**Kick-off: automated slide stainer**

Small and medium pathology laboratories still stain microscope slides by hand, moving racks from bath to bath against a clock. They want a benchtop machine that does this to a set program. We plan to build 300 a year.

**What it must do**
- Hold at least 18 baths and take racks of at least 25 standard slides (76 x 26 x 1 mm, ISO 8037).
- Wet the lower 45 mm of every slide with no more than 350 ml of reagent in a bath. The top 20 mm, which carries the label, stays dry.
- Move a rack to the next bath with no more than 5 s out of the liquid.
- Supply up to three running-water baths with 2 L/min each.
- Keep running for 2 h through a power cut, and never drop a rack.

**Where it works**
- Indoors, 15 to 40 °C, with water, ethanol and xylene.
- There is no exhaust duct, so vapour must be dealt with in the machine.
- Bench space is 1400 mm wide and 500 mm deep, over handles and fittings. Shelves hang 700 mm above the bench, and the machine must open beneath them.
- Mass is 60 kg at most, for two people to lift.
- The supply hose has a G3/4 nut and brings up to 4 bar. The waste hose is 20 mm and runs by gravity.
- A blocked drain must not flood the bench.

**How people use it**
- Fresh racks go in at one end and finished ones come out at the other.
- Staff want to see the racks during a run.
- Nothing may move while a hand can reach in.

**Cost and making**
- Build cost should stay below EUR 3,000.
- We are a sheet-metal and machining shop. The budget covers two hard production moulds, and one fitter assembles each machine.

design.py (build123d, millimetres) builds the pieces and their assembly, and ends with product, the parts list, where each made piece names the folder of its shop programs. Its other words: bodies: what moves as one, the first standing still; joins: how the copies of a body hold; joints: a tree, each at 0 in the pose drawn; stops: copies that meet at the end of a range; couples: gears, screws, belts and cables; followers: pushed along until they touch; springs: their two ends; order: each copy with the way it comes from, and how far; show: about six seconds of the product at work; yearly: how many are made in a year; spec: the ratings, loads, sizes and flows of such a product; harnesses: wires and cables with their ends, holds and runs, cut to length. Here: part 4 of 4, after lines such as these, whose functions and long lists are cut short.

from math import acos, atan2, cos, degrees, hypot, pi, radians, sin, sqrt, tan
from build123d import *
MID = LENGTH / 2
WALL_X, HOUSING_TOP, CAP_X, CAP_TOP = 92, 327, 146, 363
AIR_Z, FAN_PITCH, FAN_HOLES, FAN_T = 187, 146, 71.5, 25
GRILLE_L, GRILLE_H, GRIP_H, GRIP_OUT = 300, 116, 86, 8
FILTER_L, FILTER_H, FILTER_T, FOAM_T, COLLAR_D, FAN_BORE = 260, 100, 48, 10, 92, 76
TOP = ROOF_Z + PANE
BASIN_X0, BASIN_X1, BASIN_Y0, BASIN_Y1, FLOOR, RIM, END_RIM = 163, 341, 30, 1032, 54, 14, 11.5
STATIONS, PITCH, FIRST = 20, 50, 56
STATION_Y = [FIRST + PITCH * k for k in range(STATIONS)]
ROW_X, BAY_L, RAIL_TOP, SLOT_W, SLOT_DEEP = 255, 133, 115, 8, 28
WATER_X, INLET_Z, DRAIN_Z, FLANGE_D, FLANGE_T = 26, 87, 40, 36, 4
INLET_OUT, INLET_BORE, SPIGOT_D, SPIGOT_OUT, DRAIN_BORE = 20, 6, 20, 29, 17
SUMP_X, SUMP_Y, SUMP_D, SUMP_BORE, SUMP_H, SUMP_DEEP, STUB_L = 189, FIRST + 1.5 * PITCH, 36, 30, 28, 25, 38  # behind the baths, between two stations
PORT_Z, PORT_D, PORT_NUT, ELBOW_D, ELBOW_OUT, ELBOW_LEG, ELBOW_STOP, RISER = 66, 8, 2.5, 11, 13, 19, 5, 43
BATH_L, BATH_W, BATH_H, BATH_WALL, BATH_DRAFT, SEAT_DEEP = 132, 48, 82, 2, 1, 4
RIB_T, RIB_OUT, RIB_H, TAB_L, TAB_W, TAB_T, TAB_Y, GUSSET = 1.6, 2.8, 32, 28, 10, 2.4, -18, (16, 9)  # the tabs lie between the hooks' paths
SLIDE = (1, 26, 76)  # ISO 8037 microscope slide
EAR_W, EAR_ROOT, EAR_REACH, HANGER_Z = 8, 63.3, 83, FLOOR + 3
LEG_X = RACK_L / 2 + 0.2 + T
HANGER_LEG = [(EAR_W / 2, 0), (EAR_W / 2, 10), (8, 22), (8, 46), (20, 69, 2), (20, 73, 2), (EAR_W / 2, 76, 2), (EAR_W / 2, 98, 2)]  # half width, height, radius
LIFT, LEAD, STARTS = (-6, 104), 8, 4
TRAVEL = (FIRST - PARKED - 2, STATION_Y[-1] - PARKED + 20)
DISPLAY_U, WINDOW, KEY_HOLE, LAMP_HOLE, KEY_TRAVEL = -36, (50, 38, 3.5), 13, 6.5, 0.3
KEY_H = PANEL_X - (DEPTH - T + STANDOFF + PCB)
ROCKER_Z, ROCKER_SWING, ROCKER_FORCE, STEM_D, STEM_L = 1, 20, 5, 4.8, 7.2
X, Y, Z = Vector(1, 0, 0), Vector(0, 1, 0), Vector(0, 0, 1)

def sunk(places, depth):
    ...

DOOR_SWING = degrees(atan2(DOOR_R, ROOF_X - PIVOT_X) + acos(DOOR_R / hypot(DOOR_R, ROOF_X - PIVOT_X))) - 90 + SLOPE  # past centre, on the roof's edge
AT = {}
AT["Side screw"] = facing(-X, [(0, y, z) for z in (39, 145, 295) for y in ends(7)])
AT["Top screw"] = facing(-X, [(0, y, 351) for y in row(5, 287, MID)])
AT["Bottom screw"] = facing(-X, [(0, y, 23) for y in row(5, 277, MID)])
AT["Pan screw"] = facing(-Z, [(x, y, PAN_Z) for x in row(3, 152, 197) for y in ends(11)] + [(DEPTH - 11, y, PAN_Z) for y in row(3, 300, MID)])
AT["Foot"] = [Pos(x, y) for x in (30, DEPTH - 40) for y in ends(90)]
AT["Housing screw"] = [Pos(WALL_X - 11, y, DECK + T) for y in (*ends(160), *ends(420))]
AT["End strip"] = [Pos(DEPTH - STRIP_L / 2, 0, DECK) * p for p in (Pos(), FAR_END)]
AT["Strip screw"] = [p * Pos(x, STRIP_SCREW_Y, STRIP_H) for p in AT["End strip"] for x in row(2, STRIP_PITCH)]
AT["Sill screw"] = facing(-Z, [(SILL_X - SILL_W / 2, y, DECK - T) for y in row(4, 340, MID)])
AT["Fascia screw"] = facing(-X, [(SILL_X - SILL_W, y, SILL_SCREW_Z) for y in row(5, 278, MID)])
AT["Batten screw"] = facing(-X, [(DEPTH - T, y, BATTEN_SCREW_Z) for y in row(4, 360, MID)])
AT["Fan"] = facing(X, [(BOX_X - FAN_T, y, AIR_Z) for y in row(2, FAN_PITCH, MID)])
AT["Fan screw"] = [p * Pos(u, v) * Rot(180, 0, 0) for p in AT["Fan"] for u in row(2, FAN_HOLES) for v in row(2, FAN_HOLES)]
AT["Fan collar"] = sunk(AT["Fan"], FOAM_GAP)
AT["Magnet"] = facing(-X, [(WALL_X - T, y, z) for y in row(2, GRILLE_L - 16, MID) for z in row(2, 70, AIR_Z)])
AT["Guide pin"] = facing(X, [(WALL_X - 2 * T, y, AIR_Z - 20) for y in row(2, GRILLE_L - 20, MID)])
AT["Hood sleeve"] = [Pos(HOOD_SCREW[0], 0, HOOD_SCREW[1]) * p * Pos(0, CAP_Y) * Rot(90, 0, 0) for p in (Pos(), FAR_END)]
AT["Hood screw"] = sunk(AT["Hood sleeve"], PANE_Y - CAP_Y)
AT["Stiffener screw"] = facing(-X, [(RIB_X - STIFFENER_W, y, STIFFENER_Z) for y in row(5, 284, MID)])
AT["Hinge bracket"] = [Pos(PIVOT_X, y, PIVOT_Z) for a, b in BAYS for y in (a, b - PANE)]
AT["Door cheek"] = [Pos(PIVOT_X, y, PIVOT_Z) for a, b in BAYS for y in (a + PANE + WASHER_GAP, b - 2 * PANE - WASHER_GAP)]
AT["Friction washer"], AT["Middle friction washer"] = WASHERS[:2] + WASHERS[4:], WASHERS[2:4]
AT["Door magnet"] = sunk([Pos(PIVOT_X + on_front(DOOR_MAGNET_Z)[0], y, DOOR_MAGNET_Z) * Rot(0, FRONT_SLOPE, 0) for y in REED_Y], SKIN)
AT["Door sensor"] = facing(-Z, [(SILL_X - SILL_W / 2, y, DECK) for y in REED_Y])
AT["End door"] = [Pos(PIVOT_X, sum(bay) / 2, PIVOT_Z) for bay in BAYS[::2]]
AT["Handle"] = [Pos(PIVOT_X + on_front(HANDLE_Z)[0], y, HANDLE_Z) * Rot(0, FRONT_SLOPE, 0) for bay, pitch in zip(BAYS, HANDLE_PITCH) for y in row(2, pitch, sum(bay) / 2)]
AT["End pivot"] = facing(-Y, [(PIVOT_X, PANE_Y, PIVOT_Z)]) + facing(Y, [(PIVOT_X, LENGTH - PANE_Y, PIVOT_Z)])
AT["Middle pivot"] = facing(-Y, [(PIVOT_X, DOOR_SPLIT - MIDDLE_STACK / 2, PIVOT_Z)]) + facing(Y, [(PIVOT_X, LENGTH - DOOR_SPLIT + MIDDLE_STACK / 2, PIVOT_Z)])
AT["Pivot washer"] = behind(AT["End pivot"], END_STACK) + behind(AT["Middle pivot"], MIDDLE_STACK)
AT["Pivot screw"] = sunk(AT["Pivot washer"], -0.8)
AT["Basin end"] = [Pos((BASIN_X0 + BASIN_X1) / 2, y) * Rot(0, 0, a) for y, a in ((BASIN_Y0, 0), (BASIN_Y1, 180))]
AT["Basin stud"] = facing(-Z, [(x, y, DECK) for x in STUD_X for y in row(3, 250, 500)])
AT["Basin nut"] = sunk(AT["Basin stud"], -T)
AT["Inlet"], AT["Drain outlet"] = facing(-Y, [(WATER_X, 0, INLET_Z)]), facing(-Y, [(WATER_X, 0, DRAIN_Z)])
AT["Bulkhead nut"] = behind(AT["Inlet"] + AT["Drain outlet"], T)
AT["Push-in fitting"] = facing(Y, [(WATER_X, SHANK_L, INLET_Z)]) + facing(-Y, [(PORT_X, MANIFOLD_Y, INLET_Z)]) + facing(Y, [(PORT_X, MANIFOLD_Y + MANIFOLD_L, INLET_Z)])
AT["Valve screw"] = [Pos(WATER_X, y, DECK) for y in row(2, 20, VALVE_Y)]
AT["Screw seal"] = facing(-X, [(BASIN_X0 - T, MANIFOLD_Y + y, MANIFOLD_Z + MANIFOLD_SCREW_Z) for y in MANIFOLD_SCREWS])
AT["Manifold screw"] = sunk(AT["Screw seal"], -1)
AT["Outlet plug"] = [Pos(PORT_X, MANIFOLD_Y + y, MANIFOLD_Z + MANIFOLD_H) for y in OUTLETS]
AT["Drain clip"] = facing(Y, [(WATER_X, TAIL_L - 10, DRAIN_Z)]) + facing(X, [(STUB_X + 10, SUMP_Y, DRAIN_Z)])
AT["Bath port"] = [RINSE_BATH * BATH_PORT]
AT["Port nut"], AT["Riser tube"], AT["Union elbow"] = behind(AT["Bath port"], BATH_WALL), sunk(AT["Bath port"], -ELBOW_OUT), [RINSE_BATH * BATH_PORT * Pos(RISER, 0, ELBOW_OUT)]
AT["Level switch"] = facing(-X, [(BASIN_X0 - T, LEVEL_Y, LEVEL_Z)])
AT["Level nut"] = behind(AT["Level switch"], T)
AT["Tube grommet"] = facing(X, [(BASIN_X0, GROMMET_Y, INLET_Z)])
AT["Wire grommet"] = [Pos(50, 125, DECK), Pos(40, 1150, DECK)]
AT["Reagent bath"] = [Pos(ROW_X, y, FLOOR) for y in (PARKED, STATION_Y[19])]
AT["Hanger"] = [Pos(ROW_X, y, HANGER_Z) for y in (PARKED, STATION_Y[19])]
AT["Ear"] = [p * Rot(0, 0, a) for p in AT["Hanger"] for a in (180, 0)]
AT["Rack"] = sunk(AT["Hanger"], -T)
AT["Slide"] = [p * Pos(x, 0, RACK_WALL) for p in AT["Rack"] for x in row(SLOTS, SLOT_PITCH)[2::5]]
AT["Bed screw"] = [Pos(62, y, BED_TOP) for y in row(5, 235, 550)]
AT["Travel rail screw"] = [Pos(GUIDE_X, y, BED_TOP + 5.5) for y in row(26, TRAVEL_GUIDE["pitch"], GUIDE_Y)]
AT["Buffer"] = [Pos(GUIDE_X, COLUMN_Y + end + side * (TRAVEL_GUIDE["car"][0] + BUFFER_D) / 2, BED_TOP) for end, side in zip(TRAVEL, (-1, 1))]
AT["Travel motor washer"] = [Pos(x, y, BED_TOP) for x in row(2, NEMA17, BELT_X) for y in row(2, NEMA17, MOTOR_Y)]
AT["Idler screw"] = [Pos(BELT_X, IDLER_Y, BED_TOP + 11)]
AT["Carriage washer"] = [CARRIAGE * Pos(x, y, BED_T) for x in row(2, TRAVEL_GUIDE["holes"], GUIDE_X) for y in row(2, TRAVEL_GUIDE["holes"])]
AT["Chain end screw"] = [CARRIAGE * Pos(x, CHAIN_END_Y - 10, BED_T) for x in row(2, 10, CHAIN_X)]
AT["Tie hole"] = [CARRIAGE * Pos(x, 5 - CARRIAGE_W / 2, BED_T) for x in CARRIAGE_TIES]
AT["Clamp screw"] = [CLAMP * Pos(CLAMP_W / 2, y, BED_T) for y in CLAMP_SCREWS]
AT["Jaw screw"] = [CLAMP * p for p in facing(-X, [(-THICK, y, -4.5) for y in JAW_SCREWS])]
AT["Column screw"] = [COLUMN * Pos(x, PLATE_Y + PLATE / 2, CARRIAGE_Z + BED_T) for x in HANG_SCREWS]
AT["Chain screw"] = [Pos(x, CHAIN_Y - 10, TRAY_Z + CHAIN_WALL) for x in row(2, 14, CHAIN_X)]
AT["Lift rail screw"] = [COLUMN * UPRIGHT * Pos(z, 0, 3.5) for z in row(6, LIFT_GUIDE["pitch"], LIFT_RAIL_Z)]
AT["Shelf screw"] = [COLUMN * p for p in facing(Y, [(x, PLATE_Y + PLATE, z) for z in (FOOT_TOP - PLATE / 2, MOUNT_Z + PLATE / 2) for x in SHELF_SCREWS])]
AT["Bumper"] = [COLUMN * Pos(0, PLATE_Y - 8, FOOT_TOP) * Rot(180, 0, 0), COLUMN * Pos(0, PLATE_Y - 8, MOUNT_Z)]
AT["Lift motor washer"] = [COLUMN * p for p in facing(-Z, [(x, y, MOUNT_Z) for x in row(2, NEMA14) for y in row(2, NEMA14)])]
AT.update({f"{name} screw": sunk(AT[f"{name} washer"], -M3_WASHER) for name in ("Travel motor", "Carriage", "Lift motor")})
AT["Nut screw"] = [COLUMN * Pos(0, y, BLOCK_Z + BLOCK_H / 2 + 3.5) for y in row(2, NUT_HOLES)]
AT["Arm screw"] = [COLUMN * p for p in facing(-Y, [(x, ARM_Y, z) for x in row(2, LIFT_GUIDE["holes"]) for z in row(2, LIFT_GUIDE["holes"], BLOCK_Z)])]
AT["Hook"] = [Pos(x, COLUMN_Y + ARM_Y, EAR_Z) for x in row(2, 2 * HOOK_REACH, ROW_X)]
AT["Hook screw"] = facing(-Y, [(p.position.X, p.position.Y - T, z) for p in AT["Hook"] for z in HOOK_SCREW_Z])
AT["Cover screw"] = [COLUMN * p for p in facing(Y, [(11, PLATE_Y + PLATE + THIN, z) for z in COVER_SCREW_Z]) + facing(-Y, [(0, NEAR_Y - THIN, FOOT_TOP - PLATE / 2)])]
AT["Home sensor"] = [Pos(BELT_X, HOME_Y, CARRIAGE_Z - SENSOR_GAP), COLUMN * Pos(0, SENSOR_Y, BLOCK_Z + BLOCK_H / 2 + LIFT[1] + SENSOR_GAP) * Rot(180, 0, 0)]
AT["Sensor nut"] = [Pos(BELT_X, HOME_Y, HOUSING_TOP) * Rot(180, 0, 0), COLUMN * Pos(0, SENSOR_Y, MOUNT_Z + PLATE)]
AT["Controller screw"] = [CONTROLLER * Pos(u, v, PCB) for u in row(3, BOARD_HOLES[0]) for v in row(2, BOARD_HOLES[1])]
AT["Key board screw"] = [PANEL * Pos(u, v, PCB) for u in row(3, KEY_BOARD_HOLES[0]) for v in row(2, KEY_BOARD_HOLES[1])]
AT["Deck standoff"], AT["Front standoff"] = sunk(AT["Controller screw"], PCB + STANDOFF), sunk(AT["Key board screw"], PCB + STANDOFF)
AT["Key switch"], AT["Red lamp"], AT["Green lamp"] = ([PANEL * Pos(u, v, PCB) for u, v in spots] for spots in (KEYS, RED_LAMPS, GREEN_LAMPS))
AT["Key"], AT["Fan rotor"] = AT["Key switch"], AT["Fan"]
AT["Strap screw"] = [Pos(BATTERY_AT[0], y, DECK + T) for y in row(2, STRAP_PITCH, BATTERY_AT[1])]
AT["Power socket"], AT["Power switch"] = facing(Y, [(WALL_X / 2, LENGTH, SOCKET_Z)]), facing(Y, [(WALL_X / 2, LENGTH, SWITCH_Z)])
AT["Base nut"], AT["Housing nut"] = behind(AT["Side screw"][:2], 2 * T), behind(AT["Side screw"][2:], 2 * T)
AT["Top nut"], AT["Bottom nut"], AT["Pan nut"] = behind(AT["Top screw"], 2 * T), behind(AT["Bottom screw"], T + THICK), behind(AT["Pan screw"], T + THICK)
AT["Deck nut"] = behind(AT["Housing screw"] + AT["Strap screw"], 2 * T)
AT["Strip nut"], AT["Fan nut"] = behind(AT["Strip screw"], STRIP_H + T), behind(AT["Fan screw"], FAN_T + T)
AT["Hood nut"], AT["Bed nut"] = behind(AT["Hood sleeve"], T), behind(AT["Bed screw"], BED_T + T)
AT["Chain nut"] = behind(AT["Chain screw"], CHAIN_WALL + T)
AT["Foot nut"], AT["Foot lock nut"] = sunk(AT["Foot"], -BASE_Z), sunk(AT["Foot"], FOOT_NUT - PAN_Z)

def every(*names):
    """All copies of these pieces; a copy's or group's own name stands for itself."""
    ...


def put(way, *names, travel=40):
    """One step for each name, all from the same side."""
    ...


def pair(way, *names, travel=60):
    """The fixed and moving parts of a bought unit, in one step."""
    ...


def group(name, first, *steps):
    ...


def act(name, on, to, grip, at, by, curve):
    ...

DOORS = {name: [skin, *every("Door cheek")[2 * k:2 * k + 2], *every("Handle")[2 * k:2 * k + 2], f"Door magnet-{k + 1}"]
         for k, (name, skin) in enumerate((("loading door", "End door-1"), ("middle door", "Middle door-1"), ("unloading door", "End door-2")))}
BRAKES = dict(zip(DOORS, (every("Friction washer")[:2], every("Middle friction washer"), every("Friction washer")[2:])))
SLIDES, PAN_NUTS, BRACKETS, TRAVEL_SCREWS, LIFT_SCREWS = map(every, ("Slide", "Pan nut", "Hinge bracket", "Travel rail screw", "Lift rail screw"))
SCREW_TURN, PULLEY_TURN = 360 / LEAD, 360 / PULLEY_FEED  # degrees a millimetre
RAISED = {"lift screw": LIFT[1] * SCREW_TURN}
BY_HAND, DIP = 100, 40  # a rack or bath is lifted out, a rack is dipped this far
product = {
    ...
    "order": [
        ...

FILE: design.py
        *group("hood", "Roof", put(-Z, "Left panel", "Right panel", "Roof rib"), pair(-Z, *BRACKETS[::2]), pair(-Z, *BRACKETS[1::2]), put(-Z, "Stiffener"), put(-X, "Stiffener screw"),
               put(X, *["@" + name for name in DOORS], travel=60), put(Z, "Friction washer", "Middle friction washer"), put(-Y, "End pivot-1", "Middle pivot-1"), put(Y, "End pivot-2", "Middle pivot-2"),
               put(Y, "Pivot washer-1", "Pivot washer-3", "Pivot screw-1", "Pivot screw-3"), put(-Y, "Pivot washer-2", "Pivot washer-4", "Pivot screw-2", "Pivot screw-4")),
        *put(Z, "@hood", travel=260), *put(-Y, "Hood sleeve-1", "Hood screw-1"), *put(Y, "Hood sleeve-2", "Hood screw-2"),
    ],
    "show": [
        {"move": {**RAISED, "valve": 5, "fan rotor-1": 720, "fan rotor-2": 720}, "seconds": 1.3},
        {"move": {"pulley": PITCH * PULLEY_TURN}, "seconds": 1},  # a carried rack is sped up at 0.3 m/s2 at most, so that it hangs still
        {"move": {"lift screw": 0}, "seconds": 1.3},
        {"move": {"lift screw": DIP * SCREW_TURN}, "seconds": 0.6},
        {"move": {"lift screw": 0}, "seconds": 0.6},
        {"move": {"unloading door": DOOR_SWING}, "seconds": 1.2},
        {"move": {"finished rack": BY_HAND}, "seconds": 0.6},
    ],
    "spec": {
        "size": [440, 1234, TOP], "grams": 53000, "volts": 12, "watts": 40, "run_hours": 2, "bar": 4, "range_c": [15, 40],
        "mates": [["Inlet-1", "G3/4"], ["Rack-1", "slide slot"]],
        "wetted": every("Reagent bath", "Rinse bath", "Rack", "Hanger", "Ear", "Basin", "Basin end", "Front rail", "Rear comb", "Sump", "Drain stub", "Drain hose", "Drain outlet", "Level switch", "Level nut",
                        "Tube grommet", "Feed tube", "Push-in fitting", "Manifold", "Outlet plug", "Rinse tube", "Union elbow", "Riser tube", "Bath port", "Port nut"),
        "meets": ["water", "ethanol", "xylene"],
        "flows": [
            {"of": "water", "bar": 4, "in": [WATER_X, 2 - INLET_OUT, INLET_Z], "out": [ROW_X - BATH_L / 2 + 3, STATION_Y[18], PORT_Z], "open": {"valve": 5}, "shut": {"valve": 0}, "bore": 3},
            {"of": "water", "bar": 0, "in": [SUMP_X, SUMP_Y, FLOOR - 3], "out": [WATER_X, 2 - SPIGOT_OUT, DRAIN_Z], "bore": 16},
        ],
        "work": [
            {"drive": "lift screw", "by": "motor", "out": "lift", "travel": LIFT[1] - LIFT[0], "newtons": 10, "rated": 90},  # at the 0.5 A that its driver is set to: it stalls at about 40 N
            {"drive": "pulley", "by": "motor", "out": "travel", "travel": TRAVEL[1] - TRAVEL[0], "newtons": 15, "rated": 220},  # at the 0.8 A that its driver is set to
        ],
        "acts": [
            act("switch on", "rocker", ROCKER_SWING, "Rocker-1", (AT["Power switch"][0] * Pos(6, 0, 4.5)).position, ["Rocker spring-1", ["Rocker plunger-1", "Contact blade-1"]],
                [[0, 0], [0.5, ROCKER_FORCE], [4.5, 4.5], [10, 1], [12, 0], [15.5, -1.7], [19.5, -2], [ROCKER_SWING, 3]]),
            *[act("lift " + name, name, DOOR_SWING, f"Handle-{k}", sunk(AT["Handle"], -30)[k - 1].position, list(zip(BRAKES[name], DOORS[name][1:3])),
                  [[angle, round(brake + weight * cos(radians(angle - 60)), 1)] for angle in (0, 60, 120, DOOR_SWING)]) for name, k, brake, weight in zip(DOORS, (1, 3, 5), (4.4, 6.5, 4.4), (1.8, 5.8, 1.8))],
            act("lift bath out", "bath", BY_HAND, "Reagent bath-2", [ROW_X + BATH_L / 2 + TAB_L - 6, STATION_Y[19] + TAB_Y, FLOOR + BATH_H], ["weight"], [[0, 2.1], [BY_HAND, 2.1]]),  # dry; its reagent adds 3 N
            act("lift rack out", "finished rack", BY_HAND, "Hanger-2", [ROW_X + LEG_X, STATION_Y[19], HANGER_Z + HANGER_LEG[-1][1] - 7], ["weight"], [[0, 1.2], [BY_HAND, 1.2]]),  # with six slides; thirty add 1.2 N
            act("thin pick", "glass slide", 80, SLIDES[-1], sunk(AT["Slide"], 4 - SLIDE[2])[-1].position, ["weight"], [[0, 0.05], [80, 0.05]]),
            act("key press", "key-1", KEY_TRAVEL, "Key-1", sunk(AT["Key"], -KEY_H)[0].position, ["the bought switch's own snap dome, and the film over it"], [[0, 0], [0.15, 3.2], [0.25, 2.8], [KEY_TRAVEL, 5]]),
            act("pull grille off", "grille", 80, "Grille-1", [WALL_X + GRIP_OUT / 2, MID - GRILLE_L / 2, AIR_Z], every("Magnet"), [[0, 22], [1, 4], [4, 1], [80, 0.2]]),  # pulled straight; one tab peels it off with half
            act("pull filter out", "filter", 60, "Carbon filter-1", [WALL_X - 6, MID, AIR_Z], ["friction of its own weight on the floor of the box"], [[0, 1.7], [FILTER_T, 1.2], [60, 0.1]]),
        ],
    },
}
